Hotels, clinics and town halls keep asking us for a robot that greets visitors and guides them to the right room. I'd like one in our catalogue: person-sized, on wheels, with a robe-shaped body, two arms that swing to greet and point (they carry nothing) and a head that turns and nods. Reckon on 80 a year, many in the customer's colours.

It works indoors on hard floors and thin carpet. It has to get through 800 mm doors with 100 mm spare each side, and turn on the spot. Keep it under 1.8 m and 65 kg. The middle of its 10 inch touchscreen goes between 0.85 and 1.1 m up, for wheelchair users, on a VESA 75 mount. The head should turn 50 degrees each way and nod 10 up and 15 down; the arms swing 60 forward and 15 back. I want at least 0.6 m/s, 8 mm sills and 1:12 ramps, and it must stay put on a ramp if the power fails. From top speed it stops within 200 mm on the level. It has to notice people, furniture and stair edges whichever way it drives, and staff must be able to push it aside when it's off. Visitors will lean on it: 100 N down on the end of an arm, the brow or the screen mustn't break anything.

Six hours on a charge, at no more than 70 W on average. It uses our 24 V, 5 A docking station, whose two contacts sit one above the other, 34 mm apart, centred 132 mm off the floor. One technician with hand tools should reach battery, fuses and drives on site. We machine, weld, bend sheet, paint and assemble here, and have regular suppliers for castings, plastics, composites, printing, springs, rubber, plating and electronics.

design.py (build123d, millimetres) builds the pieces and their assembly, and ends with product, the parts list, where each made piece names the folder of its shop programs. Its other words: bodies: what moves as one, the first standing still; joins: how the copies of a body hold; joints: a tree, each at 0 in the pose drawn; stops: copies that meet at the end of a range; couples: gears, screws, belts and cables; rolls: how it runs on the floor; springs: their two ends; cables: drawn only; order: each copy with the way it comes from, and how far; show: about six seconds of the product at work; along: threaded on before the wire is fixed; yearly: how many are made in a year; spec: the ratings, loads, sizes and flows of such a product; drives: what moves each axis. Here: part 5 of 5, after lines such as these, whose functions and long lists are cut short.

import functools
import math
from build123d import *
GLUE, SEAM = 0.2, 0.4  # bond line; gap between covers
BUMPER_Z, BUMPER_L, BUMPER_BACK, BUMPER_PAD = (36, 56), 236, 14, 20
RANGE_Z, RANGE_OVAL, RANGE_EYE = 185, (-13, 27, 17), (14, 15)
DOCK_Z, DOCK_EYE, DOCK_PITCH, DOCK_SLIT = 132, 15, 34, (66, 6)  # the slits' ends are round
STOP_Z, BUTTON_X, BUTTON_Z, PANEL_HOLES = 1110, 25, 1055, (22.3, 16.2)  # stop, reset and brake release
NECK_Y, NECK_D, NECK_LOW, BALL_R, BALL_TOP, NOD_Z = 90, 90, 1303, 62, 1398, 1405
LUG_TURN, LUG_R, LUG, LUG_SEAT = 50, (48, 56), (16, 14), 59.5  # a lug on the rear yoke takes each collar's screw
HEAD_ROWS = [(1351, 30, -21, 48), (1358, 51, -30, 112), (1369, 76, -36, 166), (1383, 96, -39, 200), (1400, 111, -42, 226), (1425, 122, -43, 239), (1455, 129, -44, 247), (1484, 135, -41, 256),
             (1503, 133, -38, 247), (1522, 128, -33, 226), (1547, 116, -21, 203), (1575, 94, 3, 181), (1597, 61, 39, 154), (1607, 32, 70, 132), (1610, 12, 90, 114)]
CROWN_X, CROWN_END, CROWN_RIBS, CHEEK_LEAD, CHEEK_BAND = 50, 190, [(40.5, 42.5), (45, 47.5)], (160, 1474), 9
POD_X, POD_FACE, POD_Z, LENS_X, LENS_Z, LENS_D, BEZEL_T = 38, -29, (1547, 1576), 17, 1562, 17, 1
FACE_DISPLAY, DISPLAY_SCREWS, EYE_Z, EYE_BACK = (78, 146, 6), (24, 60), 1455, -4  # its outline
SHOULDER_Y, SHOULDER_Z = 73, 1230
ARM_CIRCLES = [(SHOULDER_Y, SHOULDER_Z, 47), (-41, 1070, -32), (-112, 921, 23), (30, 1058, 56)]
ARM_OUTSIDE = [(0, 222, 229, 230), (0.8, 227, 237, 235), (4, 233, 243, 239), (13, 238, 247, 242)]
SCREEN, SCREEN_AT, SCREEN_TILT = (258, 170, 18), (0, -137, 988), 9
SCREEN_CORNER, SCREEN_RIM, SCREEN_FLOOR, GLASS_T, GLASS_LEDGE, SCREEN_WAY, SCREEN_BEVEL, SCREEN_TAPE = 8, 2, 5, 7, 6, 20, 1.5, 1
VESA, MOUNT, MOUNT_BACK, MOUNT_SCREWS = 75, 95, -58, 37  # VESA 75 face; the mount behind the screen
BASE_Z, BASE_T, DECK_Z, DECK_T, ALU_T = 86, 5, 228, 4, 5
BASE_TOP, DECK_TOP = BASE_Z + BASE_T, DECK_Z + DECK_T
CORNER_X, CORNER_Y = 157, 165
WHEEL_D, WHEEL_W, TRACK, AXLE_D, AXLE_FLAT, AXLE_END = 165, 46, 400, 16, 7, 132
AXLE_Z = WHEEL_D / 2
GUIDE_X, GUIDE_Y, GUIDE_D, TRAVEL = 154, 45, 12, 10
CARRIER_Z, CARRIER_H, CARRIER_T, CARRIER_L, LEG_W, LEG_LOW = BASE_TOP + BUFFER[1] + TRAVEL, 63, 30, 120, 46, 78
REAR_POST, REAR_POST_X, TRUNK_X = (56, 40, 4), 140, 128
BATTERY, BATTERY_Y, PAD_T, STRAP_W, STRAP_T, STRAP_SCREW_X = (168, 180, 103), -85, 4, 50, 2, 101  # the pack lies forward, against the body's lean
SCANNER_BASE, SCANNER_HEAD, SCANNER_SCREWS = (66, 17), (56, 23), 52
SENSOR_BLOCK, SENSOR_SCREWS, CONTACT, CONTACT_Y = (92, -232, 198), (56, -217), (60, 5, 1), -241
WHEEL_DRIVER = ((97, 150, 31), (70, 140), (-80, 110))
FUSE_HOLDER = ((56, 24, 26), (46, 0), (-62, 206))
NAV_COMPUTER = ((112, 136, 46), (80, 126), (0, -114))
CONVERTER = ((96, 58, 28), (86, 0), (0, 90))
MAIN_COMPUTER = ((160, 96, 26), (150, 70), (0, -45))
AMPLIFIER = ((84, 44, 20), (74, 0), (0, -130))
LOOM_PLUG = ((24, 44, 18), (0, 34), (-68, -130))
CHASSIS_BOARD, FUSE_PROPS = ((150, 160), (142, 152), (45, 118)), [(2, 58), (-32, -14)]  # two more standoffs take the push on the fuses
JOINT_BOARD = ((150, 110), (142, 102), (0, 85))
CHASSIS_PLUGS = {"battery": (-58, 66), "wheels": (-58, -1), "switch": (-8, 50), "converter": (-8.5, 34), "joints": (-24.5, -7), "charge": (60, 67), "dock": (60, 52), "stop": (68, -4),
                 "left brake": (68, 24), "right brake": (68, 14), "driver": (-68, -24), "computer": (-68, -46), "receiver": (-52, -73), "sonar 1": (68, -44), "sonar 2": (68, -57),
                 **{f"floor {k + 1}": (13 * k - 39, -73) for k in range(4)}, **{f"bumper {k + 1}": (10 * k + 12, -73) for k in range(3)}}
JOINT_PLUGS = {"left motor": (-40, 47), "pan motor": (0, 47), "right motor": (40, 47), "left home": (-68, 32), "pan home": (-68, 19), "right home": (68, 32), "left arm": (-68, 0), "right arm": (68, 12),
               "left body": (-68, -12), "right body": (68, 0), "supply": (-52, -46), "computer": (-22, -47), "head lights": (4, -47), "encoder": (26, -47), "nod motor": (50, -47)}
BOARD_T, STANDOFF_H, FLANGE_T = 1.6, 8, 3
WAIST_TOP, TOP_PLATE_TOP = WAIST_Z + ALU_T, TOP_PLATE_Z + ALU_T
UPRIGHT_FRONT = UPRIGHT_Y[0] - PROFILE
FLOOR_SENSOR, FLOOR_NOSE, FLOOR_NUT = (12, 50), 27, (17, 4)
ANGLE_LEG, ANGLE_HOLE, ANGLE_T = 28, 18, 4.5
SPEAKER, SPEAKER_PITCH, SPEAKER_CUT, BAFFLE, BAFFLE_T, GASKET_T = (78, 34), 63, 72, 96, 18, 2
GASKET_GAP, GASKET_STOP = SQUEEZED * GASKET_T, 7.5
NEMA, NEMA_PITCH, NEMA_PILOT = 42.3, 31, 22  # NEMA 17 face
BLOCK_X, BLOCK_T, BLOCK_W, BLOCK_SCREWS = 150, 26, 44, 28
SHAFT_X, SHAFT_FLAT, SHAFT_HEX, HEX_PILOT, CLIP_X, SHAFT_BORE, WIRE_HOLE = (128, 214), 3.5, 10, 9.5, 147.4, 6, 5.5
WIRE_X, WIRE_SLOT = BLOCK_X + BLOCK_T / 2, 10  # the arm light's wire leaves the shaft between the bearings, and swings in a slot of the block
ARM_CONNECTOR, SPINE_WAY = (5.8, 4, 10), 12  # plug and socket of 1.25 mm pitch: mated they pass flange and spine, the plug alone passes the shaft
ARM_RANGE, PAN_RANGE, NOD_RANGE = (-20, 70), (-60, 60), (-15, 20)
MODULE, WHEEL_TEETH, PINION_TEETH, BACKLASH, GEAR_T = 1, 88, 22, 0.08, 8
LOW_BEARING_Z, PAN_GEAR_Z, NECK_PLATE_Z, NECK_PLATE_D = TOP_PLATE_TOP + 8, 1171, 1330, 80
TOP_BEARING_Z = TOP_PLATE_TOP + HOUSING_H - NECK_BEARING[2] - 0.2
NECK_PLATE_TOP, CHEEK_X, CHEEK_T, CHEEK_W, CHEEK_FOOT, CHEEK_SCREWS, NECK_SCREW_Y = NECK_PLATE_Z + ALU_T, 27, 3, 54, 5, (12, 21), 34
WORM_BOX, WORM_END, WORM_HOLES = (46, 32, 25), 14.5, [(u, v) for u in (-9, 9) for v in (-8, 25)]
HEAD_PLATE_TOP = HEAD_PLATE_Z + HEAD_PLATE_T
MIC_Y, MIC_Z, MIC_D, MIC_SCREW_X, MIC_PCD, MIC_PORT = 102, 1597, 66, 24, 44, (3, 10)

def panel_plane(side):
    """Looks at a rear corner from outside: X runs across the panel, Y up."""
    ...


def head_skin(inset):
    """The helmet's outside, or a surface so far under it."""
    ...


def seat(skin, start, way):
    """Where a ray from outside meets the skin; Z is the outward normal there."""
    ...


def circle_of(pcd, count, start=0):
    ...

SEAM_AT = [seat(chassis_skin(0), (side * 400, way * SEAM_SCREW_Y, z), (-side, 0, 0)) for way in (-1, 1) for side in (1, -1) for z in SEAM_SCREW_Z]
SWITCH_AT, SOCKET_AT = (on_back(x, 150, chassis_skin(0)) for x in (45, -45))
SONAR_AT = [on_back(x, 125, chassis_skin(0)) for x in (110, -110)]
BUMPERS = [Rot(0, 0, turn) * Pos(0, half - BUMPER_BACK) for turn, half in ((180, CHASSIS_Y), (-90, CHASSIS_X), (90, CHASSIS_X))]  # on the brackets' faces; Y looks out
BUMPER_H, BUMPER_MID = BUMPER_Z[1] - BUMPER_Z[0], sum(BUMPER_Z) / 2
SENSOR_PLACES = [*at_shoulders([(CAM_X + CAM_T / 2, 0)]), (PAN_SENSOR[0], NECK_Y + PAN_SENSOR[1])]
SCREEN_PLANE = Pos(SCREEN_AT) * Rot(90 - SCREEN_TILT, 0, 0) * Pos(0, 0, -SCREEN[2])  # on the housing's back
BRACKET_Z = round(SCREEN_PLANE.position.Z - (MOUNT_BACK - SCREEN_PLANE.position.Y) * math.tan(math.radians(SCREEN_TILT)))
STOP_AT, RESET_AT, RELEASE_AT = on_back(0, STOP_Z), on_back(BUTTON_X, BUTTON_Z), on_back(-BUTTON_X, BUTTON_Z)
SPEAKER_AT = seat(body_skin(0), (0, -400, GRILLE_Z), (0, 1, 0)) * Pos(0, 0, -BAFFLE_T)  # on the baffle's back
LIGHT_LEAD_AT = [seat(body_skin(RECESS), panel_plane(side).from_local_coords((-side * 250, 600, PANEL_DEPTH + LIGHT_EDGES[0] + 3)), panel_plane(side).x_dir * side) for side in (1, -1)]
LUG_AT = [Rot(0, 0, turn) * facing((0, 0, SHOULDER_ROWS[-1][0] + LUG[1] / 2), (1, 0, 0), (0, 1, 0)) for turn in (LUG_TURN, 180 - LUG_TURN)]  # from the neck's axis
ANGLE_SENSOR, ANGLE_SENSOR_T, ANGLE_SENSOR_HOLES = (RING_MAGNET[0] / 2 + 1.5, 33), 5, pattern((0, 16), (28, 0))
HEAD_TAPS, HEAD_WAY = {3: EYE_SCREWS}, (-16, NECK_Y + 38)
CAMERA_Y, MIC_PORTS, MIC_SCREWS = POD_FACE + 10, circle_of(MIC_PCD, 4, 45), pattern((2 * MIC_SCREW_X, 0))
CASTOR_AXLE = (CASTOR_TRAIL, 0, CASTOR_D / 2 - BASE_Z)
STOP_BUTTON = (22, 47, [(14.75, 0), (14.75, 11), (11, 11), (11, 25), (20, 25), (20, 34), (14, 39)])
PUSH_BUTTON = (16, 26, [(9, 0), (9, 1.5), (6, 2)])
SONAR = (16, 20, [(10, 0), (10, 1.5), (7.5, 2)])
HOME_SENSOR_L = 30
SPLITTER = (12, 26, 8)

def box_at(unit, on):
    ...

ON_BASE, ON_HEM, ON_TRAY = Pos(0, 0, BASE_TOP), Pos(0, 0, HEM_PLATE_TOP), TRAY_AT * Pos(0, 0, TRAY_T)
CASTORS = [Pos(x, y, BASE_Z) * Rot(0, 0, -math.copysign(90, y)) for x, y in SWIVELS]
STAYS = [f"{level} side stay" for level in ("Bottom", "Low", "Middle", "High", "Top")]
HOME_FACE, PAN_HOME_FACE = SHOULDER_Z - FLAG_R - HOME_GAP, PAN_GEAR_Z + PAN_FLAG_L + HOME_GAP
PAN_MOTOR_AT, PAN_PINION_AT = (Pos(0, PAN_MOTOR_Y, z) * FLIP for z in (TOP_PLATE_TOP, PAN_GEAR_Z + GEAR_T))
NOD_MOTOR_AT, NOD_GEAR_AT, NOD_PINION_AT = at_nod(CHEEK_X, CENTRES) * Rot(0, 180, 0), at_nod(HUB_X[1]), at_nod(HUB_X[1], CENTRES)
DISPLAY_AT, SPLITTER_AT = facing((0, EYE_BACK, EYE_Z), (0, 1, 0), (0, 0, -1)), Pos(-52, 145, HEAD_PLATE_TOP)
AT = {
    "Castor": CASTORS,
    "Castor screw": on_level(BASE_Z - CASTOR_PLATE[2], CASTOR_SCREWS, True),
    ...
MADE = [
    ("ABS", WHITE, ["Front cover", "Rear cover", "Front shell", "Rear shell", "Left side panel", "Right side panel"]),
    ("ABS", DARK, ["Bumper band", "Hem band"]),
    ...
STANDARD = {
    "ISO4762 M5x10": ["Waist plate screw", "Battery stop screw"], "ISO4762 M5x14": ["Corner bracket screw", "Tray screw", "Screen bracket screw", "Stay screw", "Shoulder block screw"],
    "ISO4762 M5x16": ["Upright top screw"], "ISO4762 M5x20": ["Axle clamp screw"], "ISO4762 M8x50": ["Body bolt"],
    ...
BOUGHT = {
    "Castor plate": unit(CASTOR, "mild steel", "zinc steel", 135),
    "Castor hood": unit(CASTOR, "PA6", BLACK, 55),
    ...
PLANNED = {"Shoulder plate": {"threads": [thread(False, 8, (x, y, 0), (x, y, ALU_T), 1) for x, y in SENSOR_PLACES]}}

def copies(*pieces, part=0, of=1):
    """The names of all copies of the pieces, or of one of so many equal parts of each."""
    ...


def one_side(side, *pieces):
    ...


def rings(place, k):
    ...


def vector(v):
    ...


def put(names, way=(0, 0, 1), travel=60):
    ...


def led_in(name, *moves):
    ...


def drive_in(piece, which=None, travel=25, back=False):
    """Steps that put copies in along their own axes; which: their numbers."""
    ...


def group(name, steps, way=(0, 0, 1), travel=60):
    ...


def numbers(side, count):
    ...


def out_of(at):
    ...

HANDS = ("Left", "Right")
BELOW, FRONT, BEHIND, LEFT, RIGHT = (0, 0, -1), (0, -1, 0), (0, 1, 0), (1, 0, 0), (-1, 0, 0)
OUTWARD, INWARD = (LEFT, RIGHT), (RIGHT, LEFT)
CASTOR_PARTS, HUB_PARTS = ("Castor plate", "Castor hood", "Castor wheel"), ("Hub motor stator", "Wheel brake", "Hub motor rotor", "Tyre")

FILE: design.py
COUPLING_PARTS, SEAM_INSERTS = ("Slip coupling", "Coupling disc", "Coupling hub"), [[k for k, at in enumerate(SEAM_AT, 1) if side * at.position.X > 0] for side in (1, -1)]


def wheel_unit(s):
    buffers = one_side(s, "Travel buffer")
    return group(f"{HANDS[s]} wheel unit", [
        put(one_side(s, "Wheel carrier")), put(one_side(s, "Guide bush"), travel=70), put(one_side(s, "Spring seat")), put(one_side(s, *HUB_PARTS), OUTWARD[s]), put(one_side(s, "Axle clamp"), BELOW),
        *drive_in("Axle clamp screw", numbers(s, 4)),
        *(step for k in (0, 1) for step in group(f"guide {2 * s + k + 1}", [put(one_side(s, "Guide post")[k]), put(buffers[2 + k], travel=20)], travel=130)),
        put(buffers[:2], BELOW, 20)], travel=120)


def shoulder_drive(s):
    inner, outer = numbers(s, 2)
    return [*group(f"{HANDS[s]} shoulder motor", [put(one_side(s, "Motor bracket")), put(one_side(s, "Shoulder motor", "Shoulder motor shaft"), INWARD[s]), *drive_in("Gearhead screw", numbers(s, 4))]),
            *drive_in("Motor bracket screw", numbers(s, 2)), put(one_side(s, *COUPLING_PARTS), OUTWARD[s]),
            *group(f"{HANDS[s]} shoulder block", [put(one_side(s, "Shoulder block")), put(rings("Shoulder", inner), INWARD[s]), put(rings("Shoulder", outer), OUTWARD[s]), put(one_side(s, "Shoulder stop pin"), INWARD[s]),
                                                  put(one_side(s, "Shoulder shaft"), OUTWARD[s]), put(one_side(s, "Circlip"), INWARD[s]),
                                                  put(one_side(s, "Wire grommet")), put(one_side(s, "Stop cam"), INWARD[s])], OUTWARD[s]),
            *drive_in("Shoulder block screw", numbers(s, 2))]


def arm(s):
    hand = HANDS[s]
    return [*group(f"{hand} cap", [put(f"{hand} shoulder cap"), put(one_side(s, "Felt ring"), OUTWARD[s])], OUTWARD[s]), *drive_in("Shoulder cap screw", numbers(s, 2)),
            *group(f"{hand} arm", [put(one_side(s, "Arm spine")), put(one_side(s, "Arm flange"), INWARD[s]), *drive_in("Spine screw", numbers(s, 4)), *drive_in("Arm connector", [s + 1]),
                                   *group(f"{hand} outer arm", [put(f"{hand} outer arm shell"), *drive_in("Arm insert", numbers(s, 4)), put(f"{hand} hand insert", OUTWARD[s]), *drive_in("Arm light", [s + 1])], OUTWARD[s]),
                                   *drive_in("Forearm screw", [s + 1]), put(f"{hand} inner arm shell", INWARD[s]), *drive_in("Arm shell screw", numbers(s, 3))], OUTWARD[s]),
            *drive_in("Arm set screw", [s + 1], 15)]

CHASSIS_ORDER = [
    put("Base plate"), put(copies("Pillar")), *drive_in("Pillar screw"), *(put(copies(*CASTOR_PARTS, part=k, of=4), BELOW) for k in range(4)), *drive_in("Castor screw", travel=90),
    *wheel_unit(0), *wheel_unit(1), *drive_in("Guide post screw", numbers(0, 4)), put(copies("Wheel spring"), travel=100),
    put(copies("Battery stop")), *drive_in("Battery stop screw"), put("Battery", travel=100), put("Battery pad"), put("Battery strap", travel=100), *drive_in("Strap screw"), put(["Wheel driver", "Main fuse"]),
    *group("front sensors", [put("Sensor block"), put(["Range sensor", "Dock receiver"], BEHIND), *drive_in("Front sensor screw"), put(copies("Dock contact"), FRONT)]),
    *drive_in("Chassis unit screw"), *drive_in("Board standoff", range(1, 7)), put("Chassis board"), *drive_in("Board screw", range(1, 7)),
    *group("deck", [put("Deck"), put(copies("Loom grommet")[:2], BELOW),
                    *(step for s in (0, 1) for step in group(f"{HANDS[s]} seam bar", [put(one_side(s, "Seam bar")), *drive_in("Seam insert", SEAM_INSERTS[s])], BELOW)), *drive_in("Seam bar screw")], travel=150),
    *drive_in("Guide post screw", numbers(1, 4)), *group("scanner", [put("Scanner plate"), put("Laser scanner", BELOW), *drive_in("Scanner screw")]), *drive_in("Scanner plate screw"),
    put(copies("Bumper bracket"), BELOW), *drive_in("Bumper bracket screw", travel=60),
    *(put(f"Bumper {piece}-{k}", way) for k, way in enumerate((FRONT, *OUTWARD), 1) for piece in ("pad", "switch")),
    put("Bumper band", FRONT, 300), *(put(f"{hand} bumper strip", way) for hand, way in zip(HANDS, OUTWARD)),
    *group("rear cover", [put("Rear cover"), put("Main switch", out_of(SWITCH_AT)), put("Charge socket", out_of(SOCKET_AT)), *drive_in("Ultrasonic sensor"),
                          *drive_in("Large panel nut", [1], 50), *drive_in("Small panel nut", [1, 3, 4])], BEHIND, 300),
    put("Front cover", FRONT, 300),
    *(put(one_side(s, "Seam strip"), OUTWARD[s]) for s in (0, 1)), *drive_in("Seam screw"),
    put(copies("Front post", "Rear post"))]
SLOT_NUTS = sorted(enumerate(AT["Slot nut"], 1), key=lambda nut: nut[1].position.Z)
FRAME_ORDER = [
    *group("frame", [put("Hem plate"), put(copies("Loom grommet")[2:4]), put(copies("Upright")), *drive_in("Upright foot screw"), put("Hem band", BELOW), *drive_in("Hem band screw")]), *drive_in("Body bolt", travel=60),
    *(step for k in range(4) for step in group(f"floor sensor {k + 1}", [put(f"Floor sensor bracket-{k + 1}"), *drive_in("Floor sensor", [k + 1], 60), *drive_in("Floor sensor nut", numbers(k, 2), 40)])),
    *drive_in("Floor bracket screw"), put(["Navigation computer", "Converter"]), *drive_in("Body unit screw", range(1, 7)),
    *(put(f"Slot nut-{k}", travel=TOP_PLATE_TOP + 10 - round(at.position.Z)) for k, at in SLOT_NUTS),
    *group("board tray", [put("Board tray"), put(["Main computer", "Amplifier", "Loom connector"], BEHIND), *drive_in("Body unit screw", range(7, 15)), *drive_in("Board standoff", range(7, 11)),
                          put("Joint board", BEHIND), *drive_in("Board screw", range(7, 11))], FRONT), *drive_in("Tray screw"),
    *(put(f"Corner bracket-{k + 1}", OUTWARD[k % 2]) for k in range(4)), *drive_in("Corner bracket screw"), put("Waist plate", travel=330), *drive_in("Waist plate screw"),
    put(copies("Shell bracket")), *drive_in("Shell bracket screw"),
    *(step for stay in STAYS for step in drive_in(stay)), *drive_in("Stay screw", travel=130),
    put("Screen bracket", FRONT), *drive_in("Screen bracket screw"), put("Shoulder plate"), *drive_in("Upright top screw"), put(copies("Loom grommet")[4:6]),
    put("Home sensor-3"), *drive_in("Home sensor nut", [3], 40), *shoulder_drive(0), *shoulder_drive(1), *drive_in("Coupling screw"),
    put(copies("Home sensor")[:2], BELOW), *drive_in("Home sensor nut", [1, 2]),
    put(["Pan motor", "Pan motor shaft"]), *drive_in("Pan motor screw"), put("Pan pinion", BELOW), *drive_in("Pinion set screw", [1], 10),
    *group("neck bearings", [put("Neck housing"), put(rings("Neck", 1), travel=70), put("Bearing spacer"), put(rings("Neck", 2)), put("Bearing retainer"), *drive_in("Retainer screw")]),
    *drive_in("Neck housing screw"), put("Neck sleeve", travel=90), put("Distance ring", BELOW),
    *group("pan gear", [put("Pan gear"), put(["Pan stop pin", "Pan home pin"])], BELOW), *drive_in("Pan gear screw")]
SHELL_ORDER = [
    put("Front yoke", FRONT, 200), *group("rear yoke", [put("Rear yoke"), *drive_in("Shell insert", [5, 6])], BEHIND, 150), *drive_in("Yoke screw", travel=170),
    *group("front shell", [put("Front shell"), *(step for k, rib in enumerate(("Low front rib", "Waist front rib")) for step in group(rib.lower(), [put(rib), *drive_in("Shell insert", numbers(5 + k, 2))], BEHIND, 250)),
                           *(put(f"{hand} chest trim", (0.2 * side, -0.3, 1)) for hand, side in zip(HANDS, (1, -1))), put("Speaker baffle", BEHIND, 250), *drive_in("Seam catch", numbers(0, 10)),
                           *(put(piece, -out_of(SPEAKER_AT)) for piece in ("Speaker gasket", "Speaker", "Speaker box")), *drive_in("Speaker screw")], FRONT, 300),
    *drive_in("Front shell screw"),
    *group("screen", [put("Screen housing"), put("Screen gasket", out_of(SCREEN_PLANE)), put("Touch screen", out_of(SCREEN_PLANE)), put("Screen mount", -out_of(SCREEN_PLANE)), *drive_in("VESA screw", travel=80)], out_of(SCREEN_PLANE), 100),
    *drive_in("Screen mount screw"),
    *group("low rear rib", [put("Low rear rib"), *drive_in("Shell insert", [1, 2])]), *group("waist rear rib", [put("Waist rear rib"), *drive_in("Shell insert", [3, 4])], BEHIND), *drive_in("Rib screw", travel=70),
    *group("rear shell", [put("Rear shell"), *(put(f"{hand} {piece}", panel_plane(side).z_dir) for hand, side in zip(HANDS, (1, -1)) for piece in ("body light", "side panel")),
                          *group("hatch frame", [put("Hatch frame"), *drive_in("Shell insert", range(7, 11))], FRONT),
                          put("Emergency stop button", out_of(STOP_AT)), put("Reset button", out_of(RESET_AT)), put("Brake release button", out_of(RELEASE_AT)),
                          *drive_in("Large panel nut", [2], 50), *drive_in("Small panel nut", [2, 5]), *drive_in("Seam catch", numbers(1, 10))], BEHIND, 250),
    *drive_in("Shell screw"), put("Hatch", BEHIND), *drive_in("Hatch screw"), *arm(0), *arm(1)]
HEAD_ORDER = [
    put("Neck plate"), *drive_in("Neck plate screw"),
    *group("motor cheek", [put("Motor cheek"), put(["Nod motor", "Nod motor shaft"], LEFT), *drive_in("Nod motor screw"),
                           *group("nod clutch", [put("Clutch hub"), *(put(piece, RIGHT) for piece in ("Nod pinion", "Clutch spring", "Clutch washer", "Clutch screw"))], RIGHT), *drive_in("Pinion set screw", [2]),
                           put("Nod pin", RIGHT), *drive_in("Nod pin washer", [1]), *drive_in("Nod pin screw", [1])]), *drive_in("Cheek screw", [1, 2]),
    *group("nod hub", [put("Nod hub"), put(rings("Nod", 1), LEFT), put(rings("Nod", 2), RIGHT), put("Sensor magnet", RIGHT), put("Nod gear", LEFT),
                       *drive_in("Nod gear screw"), put("Nod stop pin", LEFT)], RIGHT),
    put("Pin spacer", RIGHT), *group("sensor cheek", [put("Sensor cheek"), put("Nod angle encoder", LEFT), *drive_in("Angle sensor screw")], RIGHT), *drive_in("Cheek screw", [3, 4]),
    *drive_in("Nod pin washer", [2]), *drive_in("Nod pin screw", [2]),
    led_in("Neck shell-1", (0, 0, LUG[1]), (0, 80, 0)), put("Neck shell-2", FRONT, 80), *drive_in("Neck shell screw"),
    *(put(f"{hand} collar", out_of(at), 80) for hand, at in zip(HANDS, LUG_AT)), *drive_in("Collar screw"),
    *group("face", [put("Face frame"), put("Visor", (0, 0.1, 1), 200), put("Visor rim", FRONT, 120), put("Chin shell", (0, 0.8, -0.6), 150), put("Left cheek light", LEFT), put("Right cheek light", RIGHT),
                    put("Head carrier", travel=150), put(["Loom grommet-7", "Light splitter"]), *drive_in("Head shell screw", numbers(0, 4))], travel=220), *drive_in("Head carrier screw"),
    {"group": "face display", "steps": [put("Display bracket"), put("Face display", FRONT), *drive_in("Display screw")]}, led_in("@face display", (0, 0, 14), (0, 30, 0), (0, 0, 120)), *drive_in("Display bracket screw"),
    *group("helmet", [put("Crown"), put("Camera bezel", FRONT), led_in("Camera", (0, 60, 0), (0, 0, -100)), put("Camera screw", BEHIND, 20),
                      *group("microphones", [put("Microphone array"), put(copies("Microphone gasket"))], BELOW, 100), *drive_in("Microphone screw"),
                      *(put(f"{hand} helmet half", way, 100) for hand, way in zip(HANDS, OUTWARD)), put("Spoiler", (0, 0.8, 0.6))], travel=200), *drive_in("Head shell screw", [5, 6], 70)]


def joined(how, base, *others):
    return [[name, put(base)["put"][0], how] for name in put(others)["put"]]


def paired(how, first, second):
    return [[a, b, how] for a, b in zip(first, second)]


def twice(names):
    return [name for name in names for _ in (0, 1)]


# Guide bushes and the inner rings of bearings slide on and are set with retaining compound; the neck's outer rings slide in and are shut in by the retainer.
JOINS = [
    *paired("glue", copies("Guide bush"), twice(copies("Wheel carrier"))), *paired("press", copies("Spring seat"), twice(copies("Wheel carrier"))),
    *(join for s in (0, 1) for join in paired("press", one_side(s, "Travel buffer"), 2 * one_side(s, "Guide post"))),
    *joined("glue", "Battery strap", "Battery pad"), *joined("glue", "Sensor block", *copies("Dock contact")),
    *paired("glue", copies("Bumper pad"), copies("Bumper bracket")), *paired("glue", copies("Bumper switch"), copies("Bumper pad")), *joined("glue", "Bumper band", *copies("Bumper switch")),
    *paired("glue", copies("Left bumper strip", "Right bumper strip"), copies("Bumper switch")[1:]),
    *([f"Seam insert-{k}", f"Seam bar-{s + 1}", "press"] for s in (0, 1) for k in SEAM_INSERTS[s]),
    *paired("press", copies("Shoulder bearing outer ring"), twice(copies("Shoulder block"))), *paired("glue", copies("Shoulder bearing inner ring"), twice(copies("Shoulder shaft"))),
    *paired("press", copies("Shoulder stop pin"), copies("Shoulder block")), *paired("snap", copies("Circlip"), copies("Shoulder shaft")),
    *paired("press", copies("Wire grommet"), copies("Shoulder shaft")),
    *paired("press", copies("Loom grommet"), twice(copies("Deck", "Hem plate", "Shoulder plate", "Head carrier"))),
    *joined("glue", "Neck sleeve", *copies("Neck bearing inner ring")), *joined("press", "Pan gear", "Pan stop pin", "Pan home pin"),
    *paired("press", copies("Shell insert"), twice(copies("Low rear rib", "Waist rear rib", "Rear yoke", "Hatch frame", "Hatch frame", "Low front rib", "Waist front rib"))),  # knurled, and melted in with heat
    *joined("glue", "Front shell", "Low front rib", "Waist front rib", "Speaker baffle", "Left chest trim", "Right chest trim"), *joined("glue", "Screen gasket", "Screen housing", "Touch screen"),
    *(join for k, shell in enumerate(("Front shell", "Rear shell")) for join in joined("glue", shell, *copies("Seam catch", part=k, of=2))),
    *(join for s, hand in enumerate(HANDS) for join in (*joined("press", f"{hand} outer arm shell", *one_side(s, "Arm insert")), *joined("glue", f"{hand} outer arm shell", f"{hand} inner arm shell"))),
    *joined("glue", "Rear shell", "Left side panel", "Right side panel", "Left body light", "Right body light", "Hatch frame"),
    *(join for s, hand in enumerate(HANDS) for join in (*joined("glue", f"{hand} shoulder cap", f"Felt ring-{s + 1}"), *joined("glue", f"{hand} outer arm shell", f"{hand} hand insert", f"Arm light-{s + 1}"))),
    *joined("press", "Nod hub", *copies("Nod bearing outer ring")), *joined("glue", "Nod pin", *copies("Nod bearing inner ring")), *joined("glue", "Nod hub", "Sensor magnet"), *joined("press", "Nod gear", "Nod stop pin"),
    *joined("glue", "Face frame", "Visor", "Visor rim", "Left cheek light", "Right cheek light"), *joined("glue", "Head carrier", "Light splitter"), *joined("glue", "Microphone array", *copies("Microphone gasket")),
    *joined("glue", "Crown", "Camera bezel"), *(join for base in ("Crown", "Spoiler") for join in joined("glue", base, "Left helmet half", "Right helmet half")),
]
BODIES = {
    "chassis": [],
    **{f"{hand.lower()} carrier": one_side(s, "Wheel carrier", "Guide bush", "Spring seat", "Axle clamp", "Axle clamp screw", "Hub motor stator", "Wheel brake") for s, hand in enumerate(HANDS)},
    **{f"{hand.lower()} wheel": one_side(s, "Hub motor rotor", "Tyre") for s, hand in enumerate(HANDS)},
    **{f"castor {k}": [f"Castor hood-{k}"] for k in numbers(0, 4)}, **{f"castor wheel {k}": [f"Castor wheel-{k}"] for k in numbers(0, 4)},
    **{f"{hand.lower()} arm": [*one_side(s, "Shoulder motor shaft", *COUPLING_PARTS, "Coupling screw", "Shoulder shaft", "Shoulder bearing inner ring", "Circlip", "Wire grommet", "Stop cam",
                                         "Arm connector", "Arm flange", "Arm spine", "Spine screw", "Arm light", "Arm insert", "Forearm screw", "Arm shell screw", "Arm set screw"),
                               *copies(f"{hand} outer arm shell", f"{hand} inner arm shell", f"{hand} hand insert")] for s, hand in enumerate(HANDS)},
    "pan pinion": [*copies("Pan motor shaft", "Pan pinion"), "Pinion set screw-1"],
    "neck": copies("Neck sleeve", "Neck bearing inner ring", "Distance ring", "Pan gear", "Pan stop pin", "Pan home pin", "Pan gear screw", "Neck plate", "Neck plate screw", "Motor cheek", "Sensor cheek", "Cheek screw",
                   "Nod motor", "Nod motor screw", "Nod pin", "Pin spacer", "Nod pin washer", "Nod pin screw", "Nod bearing inner ring", "Nod angle encoder", "Angle sensor screw", "Neck shell", "Neck shell screw"),
    "nod pinion": [*copies("Nod motor shaft", "Clutch hub", "Nod pinion", "Clutch spring", "Clutch washer", "Clutch screw"), "Pinion set screw-2"],
    "head": [*copies("Nod hub", "Nod bearing outer ring", "Nod gear", "Nod gear screw", "Nod stop pin", "Sensor magnet", "Head carrier", "Head carrier screw", "Chin shell", "Face frame", "Visor rim", "Visor",
                     "Left cheek light", "Right cheek light", "Head shell screw", "Light splitter", "Display bracket", "Face display", "Display screw", "Display bracket screw",
                     "Left helmet half", "Right helmet half", "Crown", "Spoiler", "Camera bezel", "Camera", "Camera screw", "Microphone gasket", "Microphone array", "Microphone screw"),
             "Loom grommet-7"],
}


def joint(name, on, moves, at, axis, span=None, kind="hinge", **more):
    return {"name": name, "type": kind, "on": on, "moves": moves, "at": vector(at), "axis": vector(axis), **({"range": list(span)} if span else {}), **more}


SIDES = [(0, "left", 1), (1, "right", -1)]
JOINTS = [
    *(joint(f"{hand} suspension", "chassis", f"{hand} carrier", (way * GUIDE_X, 0, CARRIER_Z), (0, 0, 1), (-TRAVEL, TRAVEL), "slide") for _, hand, way in SIDES),
    *(joint(f"{hand} wheel", f"{hand} carrier", f"{hand} wheel", (way * TRACK / 2, 0, AXLE_Z), LEFT) for _, hand, way in SIDES),
    *(joint(f"castor swivel {k}", "chassis", f"castor {k}", at.position, (0, 0, 1)) for k, at in enumerate(CASTORS, 1)),
    *(joint(f"castor wheel {k}", f"castor {k}", f"castor wheel {k}", (at * Pos(CASTOR_AXLE)).position, LEFT) for k, at in enumerate(CASTORS, 1)),
    *(joint(f"{hand} shoulder", "chassis", f"{hand} arm", (way * BLOCK_X, SHOULDER_Y, SHOULDER_Z), RIGHT, ARM_RANGE) for _, hand, way in SIDES),
    joint("head pan", "chassis", "neck", (0, NECK_Y, TOP_BEARING_Z), (0, 0, 1), PAN_RANGE), joint("pan pinion", "chassis", "pan pinion", PAN_PINION_AT.position, (0, 0, 1)),
    joint("head nod", "neck", "head", (0, NECK_Y, NOD_Z), LEFT, NOD_RANGE), joint("nod pinion", "neck", "nod pinion", NOD_PINION_AT.position, LEFT),
]


def route(d, *stops):
    """A cable along straight runs with round bends; a body's name among the points says what carries the next ones."""
    body, points, through = "chassis", [], []
    for stop in stops:
        if isinstance(stop, str):
            body = stop
        else:
            points.append((body, Vector(stop)))
    runs = [b[1] - a[1] for a, b in zip(points, points[1:])]
    for k, run in enumerate(runs):
        way = run.normalized()
        cuts = [3.6 * d * math.tan(math.radians(run.get_angle(runs[i])) / 2) + 1 if 0 <= i < len(runs) else 0 for i in (k - 1, k + 1)]
        share = min(1, (run.length - 1) / max(sum(cuts), 1))
        through += [[points[k][0], vector(points[k][1] + way * cuts[0] * share), vector(way)], [points[k + 1][0], vector(points[k + 1][1] - way * cuts[1] * share), vector(way)]]
    return {"d": d, "finish": "black rubber", "through": through}


def twin_lead(apart, *stops):
    """Plus and minus of a light: from two pins, then side by side."""
    aside = lambda k: Vector(0, 0, -2) if k < 2 else Vector(apart)
    return [route(1.1, *(stop if isinstance(stop, str) else Vector(stop) + aside(k) * way for k, stop in enumerate(stops))) for way in (-0.6, 0.6)]


def off(at, *heights):
    return [(at * Pos(0, 0, h)).position for h in heights]


def from_chassis_board(plug, z):
    at = box_at(CHASSIS_BOARD, ON_BASE) * Pos(*CHASSIS_PLUGS[plug])
    return off(at, STANDOFF_H + BOARD_T, z - BASE_TOP)


def from_joint_board(plug, y):
    at = box_at(JOINT_BOARD, ON_TRAY) * Pos(*JOINT_PLUGS[plug])
    return off(at, STANDOFF_H + BOARD_T, y - UPRIGHT_FRONT)


def port(unit, on, x, y, high):
    """On the top of a flanged box, and so far above it."""
    return off(box_at(unit, on) * Pos(x, y), unit[0][2], unit[0][2] + high)


def trunk(side, k, low, top):
    """The kth cable in a rear post."""
    x, y = circle_of(12, 6)[k]
    return [(side * TRUNK_X + x, CORNER_Y + y, z) for z in (low, top)]


def neck_way(k, top):
    """The kth cable up the hollow neck."""
    x, y = circle_of(11, 6, 30)[k]
    return [(x, NECK_Y + y, 1040), "neck", (x, NECK_Y + y, PAN_GEAR_Z - 10), (x, NECK_Y + y, top)]


def into_head(k, turn):
    """On through the head carrier's grommet."""
    x, y = (middle + out for middle, out in zip(HEAD_WAY, *circle_of(9, 1, turn)))
    return [*neck_way(k, 1352), (x, y - 2, 1378), "head", (x, y, 1412), (x, y, 1450)]


def riser(x, y):
    """Through the waist plate's window."""
    return [(x, y, 830), (x, y, 950)]


def side_cables(s, hand, way):
    side = lambda *points: [(way * x, y, z) for x, y, z in points]
    return [
        route(6, f"{hand} carrier", *side((AXLE_END, 0, AXLE_Z), (110, 0, AXLE_Z)), "chassis", *side((110, 0, 150 + 10 * s), (110, 40, 150 + 10 * s)), *port(WHEEL_DRIVER, ON_BASE, 30 - 45 * s, -35, 28 + 10 * s)[::-1]),
        route(3, f"{hand} carrier", *side((AXLE_END, -5, AXLE_Z), (116, -5, AXLE_Z)), "chassis", *side((116, -5, 140 + 28 * s), (120, 30, 140 + 28 * s)), *from_chassis_board(f"{hand} brake", 140 + 28 * s)[::-1]),
        route(3, *off(SONAR_AT[s], -SONAR[1], -38), *side((100, 200, 172)), *from_chassis_board(f"sonar {s + 1}", 172)[::-1]),
        route(4, *from_joint_board(f"{hand} motor", 36), *side((42, 36, 1090), (64, 16, 1150), (64, 16, SHOULDER_Z), (64, SHOULDER_Y - NEMA / 2, SHOULDER_Z))),
        route(3, *from_joint_board(f"{hand} home", 60), *side((68, 60, 1080), (SENSOR_PLACES[0][0], SHOULDER_Y, 1125), (SENSOR_PLACES[0][0], SHOULDER_Y, HOME_FACE - HOME_SENSOR_L))),
        *twin_lead(BEHIND, *from_joint_board(f"{hand} arm", 74), *side((68, 74, 1000), (66, 25, 1150), (66, 25, 1205), (100, 30, 1240), (WIRE_X, 30, 1250), (WIRE_X, 50, 1268)), f"{hand} arm",
              *side((WIRE_X, SHOULDER_Y, 1252), (WIRE_X, SHOULDER_Y, SHOULDER_Z), (SHAFT_X[1], SHOULDER_Y, SHOULDER_Z))),
        *twin_lead(BEHIND, f"{hand} arm", *side((SHAFT_X[1] + ARM_CONNECTOR[2], SHOULDER_Y, SHOULDER_Z), (230, SHOULDER_Y, SHOULDER_Z), (229, 97, 1200), (231, 85, 1110), (233, 72, 1040), (233, 10, 1000), (233, -25, 975)), *off(AT["Arm light"][s], -10, -4)),
        *twin_lead(BELOW, *from_joint_board(f"{hand} body", 70), *side((120, 70, 690)), *off(LIGHT_LEAD_AT[s], -25, GLUE)),
        *twin_lead(BELOW, "head", *off(SPLITTER_AT * Pos(0, 9 * s), SPLITTER[2], CHEEK_LEAD[1] - HEAD_PLATE_TOP), *side((85, *CHEEK_LEAD)), off(seat(head_skin(1.3), (way * 200, *CHEEK_LEAD), (-way, 0, 0)), 0)[0]),
        route(2.5, ((2 * s - 1) * 22, CONTACT_Y + CONTACT[2], DOCK_Z + (s - 0.5) * DOCK_PITCH), ((2 * s - 1) * 22, -205, DOCK_Z + (s - 0.5) * DOCK_PITCH), (45, -192, 140 + 5 * s),
              (98, -188, 140 + 5 * s), (98, 120, 140 + 5 * s), *from_chassis_board("dock", 140 + 5 * s)[::-1]),
    ]


def floor_cable(k, at):
    """Along the hem plate, and down a rear post."""
    side, rear, tail = int(math.copysign(1, at.position.X)), k // 2, FLOOR_NOSE - FLOOR_SENSOR[1]
    over = [(side * 85, 152, 318)] if rear else [(side * 74, -100, 300), (side * 74, 120, 300), (side * 90, 156, 304)]
    return route(3, *off(at, tail, tail - 14), *over, *trunk(side, 4 + rear, 180 + 5 * rear, 304 + 14 * rear)[::-1], *from_chassis_board(f"floor {k + 1}", 180 + 5 * rear)[::-1])


def bumper_cable(k, at):
    """From the strip's end up round the base plate's edge: no cover touches it, and its plug passes no hole."""
    end, high = (-1, -1, 1)[k], 150 + 5 * k
    run = [(at * Pos(end * x, y, z)).position for x, y, z in ((BUMPER_L / 2, 15.4, BUMPER_MID), (131, 10, BUMPER_MID), (132, 2, 70), (132, 2, 112), (112, -50, high))]
    return route(2.5, *run, *[(104, -150, high), (104, 20, high)] * (k == 0), *from_chassis_board(f"bumper {k + 1}", high)[::-1])


BATTERY_BACK = BATTERY_Y + BATTERY[1] / 2
CABLES = [
    route(4.5, (FUSE_HOLDER[2][0] - 10, BATTERY_BACK, 178), *port(FUSE_HOLDER, ON_BASE, -10, 0, 61)[::-1]),
    route(4.5, *port(FUSE_HOLDER, ON_BASE, 10, 0, 45), *from_chassis_board("battery", 162)[::-1]),
    route(4.5, (-18, BATTERY_BACK, 178), *from_chassis_board("battery", 178)[::-1]),
    route(2.5, (0, BATTERY_BACK, 135), (0, BATTERY_BACK + ANGLE_HOLE, 135), (0, BATTERY_BACK + ANGLE_HOLE, BASE_TOP + ANGLE_T + 5)),  # ties the frame to minus
    *(route(3, *off(SWITCH_AT * Pos(11 * way, 0), -32), *off(SWITCH_AT * Pos(30 * way, 0), -32), (45 - 30 * way, 205, 185), *from_chassis_board("switch", 185)[::-1]) for way in (1, -1)),
    *(floor_cable(k, at) for k, at in enumerate(AT["Floor sensor"])), *(bumper_cable(k, at) for k, at in enumerate(BUMPERS)),
    route(7, *from_chassis_board("wheels", 155), *port(WHEEL_DRIVER, ON_BASE, 10, 7, 33)[::-1]),
    route(4, *from_chassis_board("driver", 145), *port(WHEEL_DRIVER, ON_BASE, 20, -16, 23)[::-1]),
    route(4, *off(SOCKET_AT, -16, -34), (-20, 205, 200), *from_chassis_board("charge", 200)[::-1]),
    route(3, (0, SENSOR_BLOCK[1] + 11, DOCK_Z), (0, -195, DOCK_Z), (94, -185, DOCK_Z), (94, 22, DOCK_Z), *from_chassis_board("receiver", DOCK_Z)[::-1]),
    route(4, (-SCANNER_BASE[0] / 2, 0, 220), (-105, 0, 205), (-122, 100, 200), *trunk(-1, 0, 200, 326), (-60, 152, 335), (-50, 40, 345), *port(NAV_COMPUTER, ON_HEM, -40, 30, 36)[::-1]),
    route(4, (0, SENSOR_BLOCK[1] + 11, RANGE_Z), (0, -195, RANGE_Z), (-105, -190, RANGE_Z), (-128, -60, 195), *trunk(-1, 2, 195, 334), (-55, 160, 345), (-40, 40, 355), *port(NAV_COMPUTER, ON_HEM, -25, 30, 46)[::-1]),
    route(5, *from_chassis_board("converter", 192), *trunk(1, 3, 192, 326), (55, 152, 326), *port(CONVERTER, ON_HEM, 25, 0, 35)[::-1]),
    route(5, *from_chassis_board("joints", 200), *trunk(1, 2, 200, 334), (70, 152, 370), (50, 80, 460), *from_joint_board("supply", 80)[::-1]),
    route(5, *from_chassis_board("stop", 205), *trunk(1, 0, 205, 345), (60, 155, 390), *port(LOOM_PLUG, ON_TRAY, 0, -6, 60)[::-1]),
    route(5, *port(LOOM_PLUG, ON_TRAY, 0, 6, 72), *riser(30, 92), (30, 80, STOP_Z), *off(STOP_AT, -80, -STOP_BUTTON[1])),
    route(3.5, *from_chassis_board("computer", 210), *trunk(1, 1, 210, 340), (60, 146, 340), (50, 40, 345), *port(NAV_COMPUTER, ON_HEM, 40, 30, 36)[::-1]),
    *(route(3, *off(STOP_AT * Pos(0, -11), -deep), *off(STOP_AT * Pos(0, -30), -deep), *off(at, -50, -PUSH_BUTTON[1])) for at, deep in ((RESET_AT, 42), (RELEASE_AT, 37))),
    route(4, *port(CONVERTER, ON_HEM, 0, -15, 44), *port(NAV_COMPUTER, ON_HEM, 0, 30, 26)[::-1]),
    route(4, *port(CONVERTER, ON_HEM, -25, 0, 40), *port(MAIN_COMPUTER, ON_TRAY, 50, -30, 40)[::-1]),
    route(3, *port(CONVERTER, ON_HEM, -10, 0, 40), *port(AMPLIFIER, ON_TRAY, 15, 0, 30)[::-1]),
    route(5, *port(NAV_COMPUTER, ON_HEM, 20, 30, 90), (50, 55, 440), *port(MAIN_COMPUTER, ON_TRAY, -50, -30, 27)[::-1]),
    route(3, *port(MAIN_COMPUTER, ON_TRAY, -15, -30, 18), *port(AMPLIFIER, ON_TRAY, -15, 0, 24)[::-1]),
    route(3.5, *port(AMPLIFIER, ON_TRAY, 0, -10, 18), (0, 40, 455), (0, -40, 455), *off(SPEAKER_AT, -80, -GASKET_GAP - SPEAKER[1])),
    route(3.5, *port(MAIN_COMPUTER, ON_TRAY, -22, 35, 16), *from_joint_board("computer", 44)[::-1]),
    route(6, *port(MAIN_COMPUTER, ON_TRAY, -35, 10, 32), *riser(20, 60)[:1], (10, 60, BRACKET_Z), (0, MOUNT_BACK, BRACKET_Z), *off(SCREEN_PLANE, SCREEN[2] - GLASS_T - 4)),
    route(4, *from_joint_board("pan motor", 36), (0, 36, 1080), (-57, 24, 1150), (-57, 24, 1210), (-NEMA / 2, 24, 1210)),
    route(3, *from_joint_board("pan home", 48), (60, 48, 1000), (57, 24, 1150), (57, 24, 1242), (30, 36, 1242), (*SENSOR_PLACES[2], 1242), (*SENSOR_PLACES[2], PAN_HOME_FACE + HOME_SENSOR_L)),
    route(3, *from_joint_board("nod motor", 66), *riser(-52, 66), *neck_way(0, 1348), (20, 116, 1351), (20, 116, 1408), (40, 114, 1428), (40, 114, 1540), *((CHEEK_X + WORM_BOX[2] / 2, NECK_Y, z) for z in (1540, 1522.5))),
    route(3, *from_joint_board("encoder", 72), *riser(-26, 72), *neck_way(3, 1350), (-21.5, NECK_Y, 1360), (-21.5, NECK_Y, NOD_Z - ANGLE_SENSOR[1])),
    route(3, *from_joint_board("head lights", 78), *riser(-4, 78), *into_head(2, 180), *off(SPLITTER_AT * Pos(0, -9), 28, SPLITTER[2])),
    route(4, *port(MAIN_COMPUTER, ON_TRAY, 30, 35, 56), *riser(-36, 84), *into_head(5, 0), (-8, 60, 1485), (0, 25, 1485), (0, EYE_BACK, 1485)),
    route(3.5, *port(MAIN_COMPUTER, ON_TRAY, 15, 35, 62), *riser(-15, 90), *into_head(1, 90), (-10, 60, LENS_Z), (-10, CAMERA_Y + 8, LENS_Z)),
    route(3.5, *port(MAIN_COMPUTER, ON_TRAY, 0, 35, 60), *riser(6, 88), *into_head(4, 270), (0, MIC_Y, 1540), (0, MIC_Y, MIC_Z - 3)),
    *(cable for side in SIDES for cable in side_cables(*side)),
]

product = {
    "name": "Reception and guide service robot",
    "yearly": 80,
    "pieces": {**{name: {"folder": name.lower().replace(" ", "_"), "material": material, "finish": finish, **PLANNED.get(name, {})} for material, finish, names in MADE for name in names},
               **{name: {"bought": size} for size, names in STANDARD.items() for name in names}, **BOUGHT},
    "bodies": BODIES,
    "joins": JOINS,
    "joints": JOINTS,
    "stops": [stop for s, hand, _ in SIDES for stop in ({"joint": f"{hand} suspension", "at": -TRAVEL, "between": [f"Wheel carrier-{s + 1}", f"Travel buffer-{4 * s + 1}"]},
                                                        {"joint": f"{hand} suspension", "at": TRAVEL, "between": [f"Spring seat-{2 * s + 1}", f"Travel buffer-{4 * s + 3}"]})],
    "springs": [{"copy": f"Wheel spring-{k + 1}", "from": [f"{SIDES[k // 2][1]} carrier", vector(at.position)], "to": ["chassis", [*vector(at.position)[:2], DECK_Z]]} for k, at in enumerate(AT["Wheel spring"])],
    "couples": [{"follows": f"{axis} pinion", "drive": f"head {axis}", "ratio": -WHEEL_TEETH / PINION_TEETH, "between": [f"{axis.title()} pinion-1", f"{axis.title()} gear-1"]} for axis in ("pan", "nod")],
    "drives": [*({"joint": f"{hand} wheel", "by": one_side(s, "Hub motor stator", "Hub motor rotor"), "rated": 5, "peak": 12, "speed": 486, "brake": True} for s, hand, _ in SIDES),
               *({"joint": f"{hand} shoulder", "by": one_side(s, "Shoulder motor", "Shoulder motor shaft"), "rated": 2.5, "peak": 3, "speed": 45} for s, hand, _ in SIDES),
               {"joint": "head pan", "by": copies("Pan motor", "Pan motor shaft"), "rated": 1, "peak": 1.5, "speed": 60},
               {"joint": "head nod", "by": copies("Nod motor", "Nod motor shaft"), "rated": 1.8, "peak": 1.8, "speed": 40}],
    "rolls": {"along": list(FRONT), "wheels": [*([f"{hand} wheel", f"Tyre-{s + 1}"] for s, hand, _ in SIDES), *([f"castor wheel {k}", f"Castor wheel-{k}"] for k in numbers(0, 4))]},
    # Battery rail, 24 V, 30 A: pack, main fuse, chassis board. Dock contacts and charge socket feed it 5 A through diodes and a 7.5 A fuse, whether the robot is on or off:
    #   the pack fills in 4 hours, or 7 with everything running. The main switch feeds the converter, the board's controller and the relays' coils.
    # Motor rail, 24 V, 25 A: through two 30 A relays in series. Each contact of the stop button drops one; the first holds itself after the reset button,
    #   the second closes after a precharge. The controller reads both contacts and the rail behind each relay, and does not restart on a welded one.
    #   Wheel driver (20 A fuse, 2 x 15 A peak in the phases): each hub motor's phases, Hall sensors and encoder in one cable; commands and counts by RS-485 from the chassis board.
    #   Wheel brakes (2 x 0.25 A): lifted by a relay of their own behind the stop button, so springs apply them on a stop and whenever the power fails.
    #   The release button beside the reset lifts them while it is held, straight from the pack (1.1 A fuse): switched off or stopped, the robot is pushed with 20 N.
    #   Joint board (5 A fuse): three stepper drivers at 1.3 A for shoulders and pan, a bridge for the nod motor, inputs for the three home sensors
    #   and the nod encoder, one switch for the 24 V lights of body, arms and cheeks. Its 5 V, 1 A regulator feeds its controller and the encoder.
    # Computer rail, 12 V, 10 A: from the converter (5 A fuse, not cut by the stop button) to both computers, the amplifier and, through the main computer, the screen.
    #   USB, 5 V: scanner and range sensor on the navigation computer; camera, microphones and face display (with HDMI) on the main computer. RS-232 runs from each to its board.
    # Chassis 5 V, 1 A: the chassis board's regulator, for its controller, the dock receiver, four floor sensors, two ultrasonic sensors and three bumper switches.
    #   Each of the nine has an analogue input of its own. A sound sensor gives 0.5 to 4.5 V and a sound strip 3.2 V, so an open or shorted lead stops the wheels
    #   as a touch or a missing floor does. Within 0.5 m of an obstacle the robot creeps at 0.15 m/s, and stops in 11 mm of the bumper's 14.
    #   The band stands 4.5 mm ahead of the cover: against a wall it trips, and the cover takes the rest. There is no fan.
    #   The wheels turn only while both shoulders' home sensors are covered: for driving, the arms are parked 5 degrees behind their zero.
    #   The joint board reports the sensors through the computers to the chassis board, which also stops the wheels when the report fails.
    # Charge, 480 Wh less a tenth that is kept for the way to the dock and for the brake release: computers and sensors take 38 W, the lights 6 (dimmed to half),
    #   wheels and brakes 27 for two thirds of the time, the steppers 13 for half of it (they are off at rest): 69 W, for 6.2 hours.
    # Plugs that are alike on a board have the same pin-out. Chassis board: 5 V sensors XH 3, bumper strips PH 2, brakes XH 2, RS-485 XH 4, RS-232 PH 3, main switch VH 3, charge VH 2.
    #   Joint board: steppers XH 4, 24 V home sensors XH 3, lights XH 2, 5 V encoder PH 4, RS-232 PH 3, nod motor VH 2.
    "cables": CABLES,

    # Screws into metal go in with medium thread lock, those of covers and hatch without. Cables are laid and plugged before the cover over them goes on.
    # The axle clamps' screws are tightened to 3 N m and the body bolts to 12 N m, no further.
    # Service: four seam screws free a chassis cover, and the bumper stays on. Fuses and plugs lie behind the rear cover; the battery slides out forward once sensor block,
    #   stop and strap are off. The scanner lifts out through the hatch; an arm pulls off its shaft and draws its connector out after it.
    "order": [*CHASSIS_ORDER, *FRAME_ORDER, *SHELL_ORDER, *HEAD_ORDER],
    "show": [{"light": True, "move": {"left shoulder": -5, "right shoulder": -5}, "seconds": 0.5},
             {"move": {"roll": 400}, "seconds": 1.5},
             {"move": {"head nod": 18, "left shoulder": 25, "right shoulder": 25}, "seconds": 1},
             {"move": {"head nod": -8, "head pan": 50, "left shoulder": 68, "right shoulder": -15}, "seconds": 1.5},
             {"move": {"head nod": 0, "head pan": -40, "left shoulder": 0, "right shoulder": 60}, "seconds": 1.5},
             {"move": {"head pan": 0, "left shoulder": -5, "right shoulder": -5}, "seconds": 1.5},
             {"move": {"roll": 900}, "seconds": 1.5}],
    "spec": {"grams": 50000, "size": [None, None, HEAD_ROWS[-1][0]], "volts": 24, "watts": 70, "run_hours": 6, "mates": [["Screen housing-1", "VESA 75"]],
             # A visitor's hand: 100 N down on an arm's tip, on the brow and on the screen.
             "loads": [{"on": "Left outer arm shell-1", "newtons": 100, "way": list(BELOW), "at": [ARM_OUTSIDE[0][3], *ARM_CIRCLES[2][:2]]},
                       {"on": "Crown-1", "newtons": 100, "way": list(BELOW), "at": [0, POD_FACE, POD_Z[1]]}, {"on": "Screen housing-1", "newtons": 100, "way": list(BELOW)}]},
}
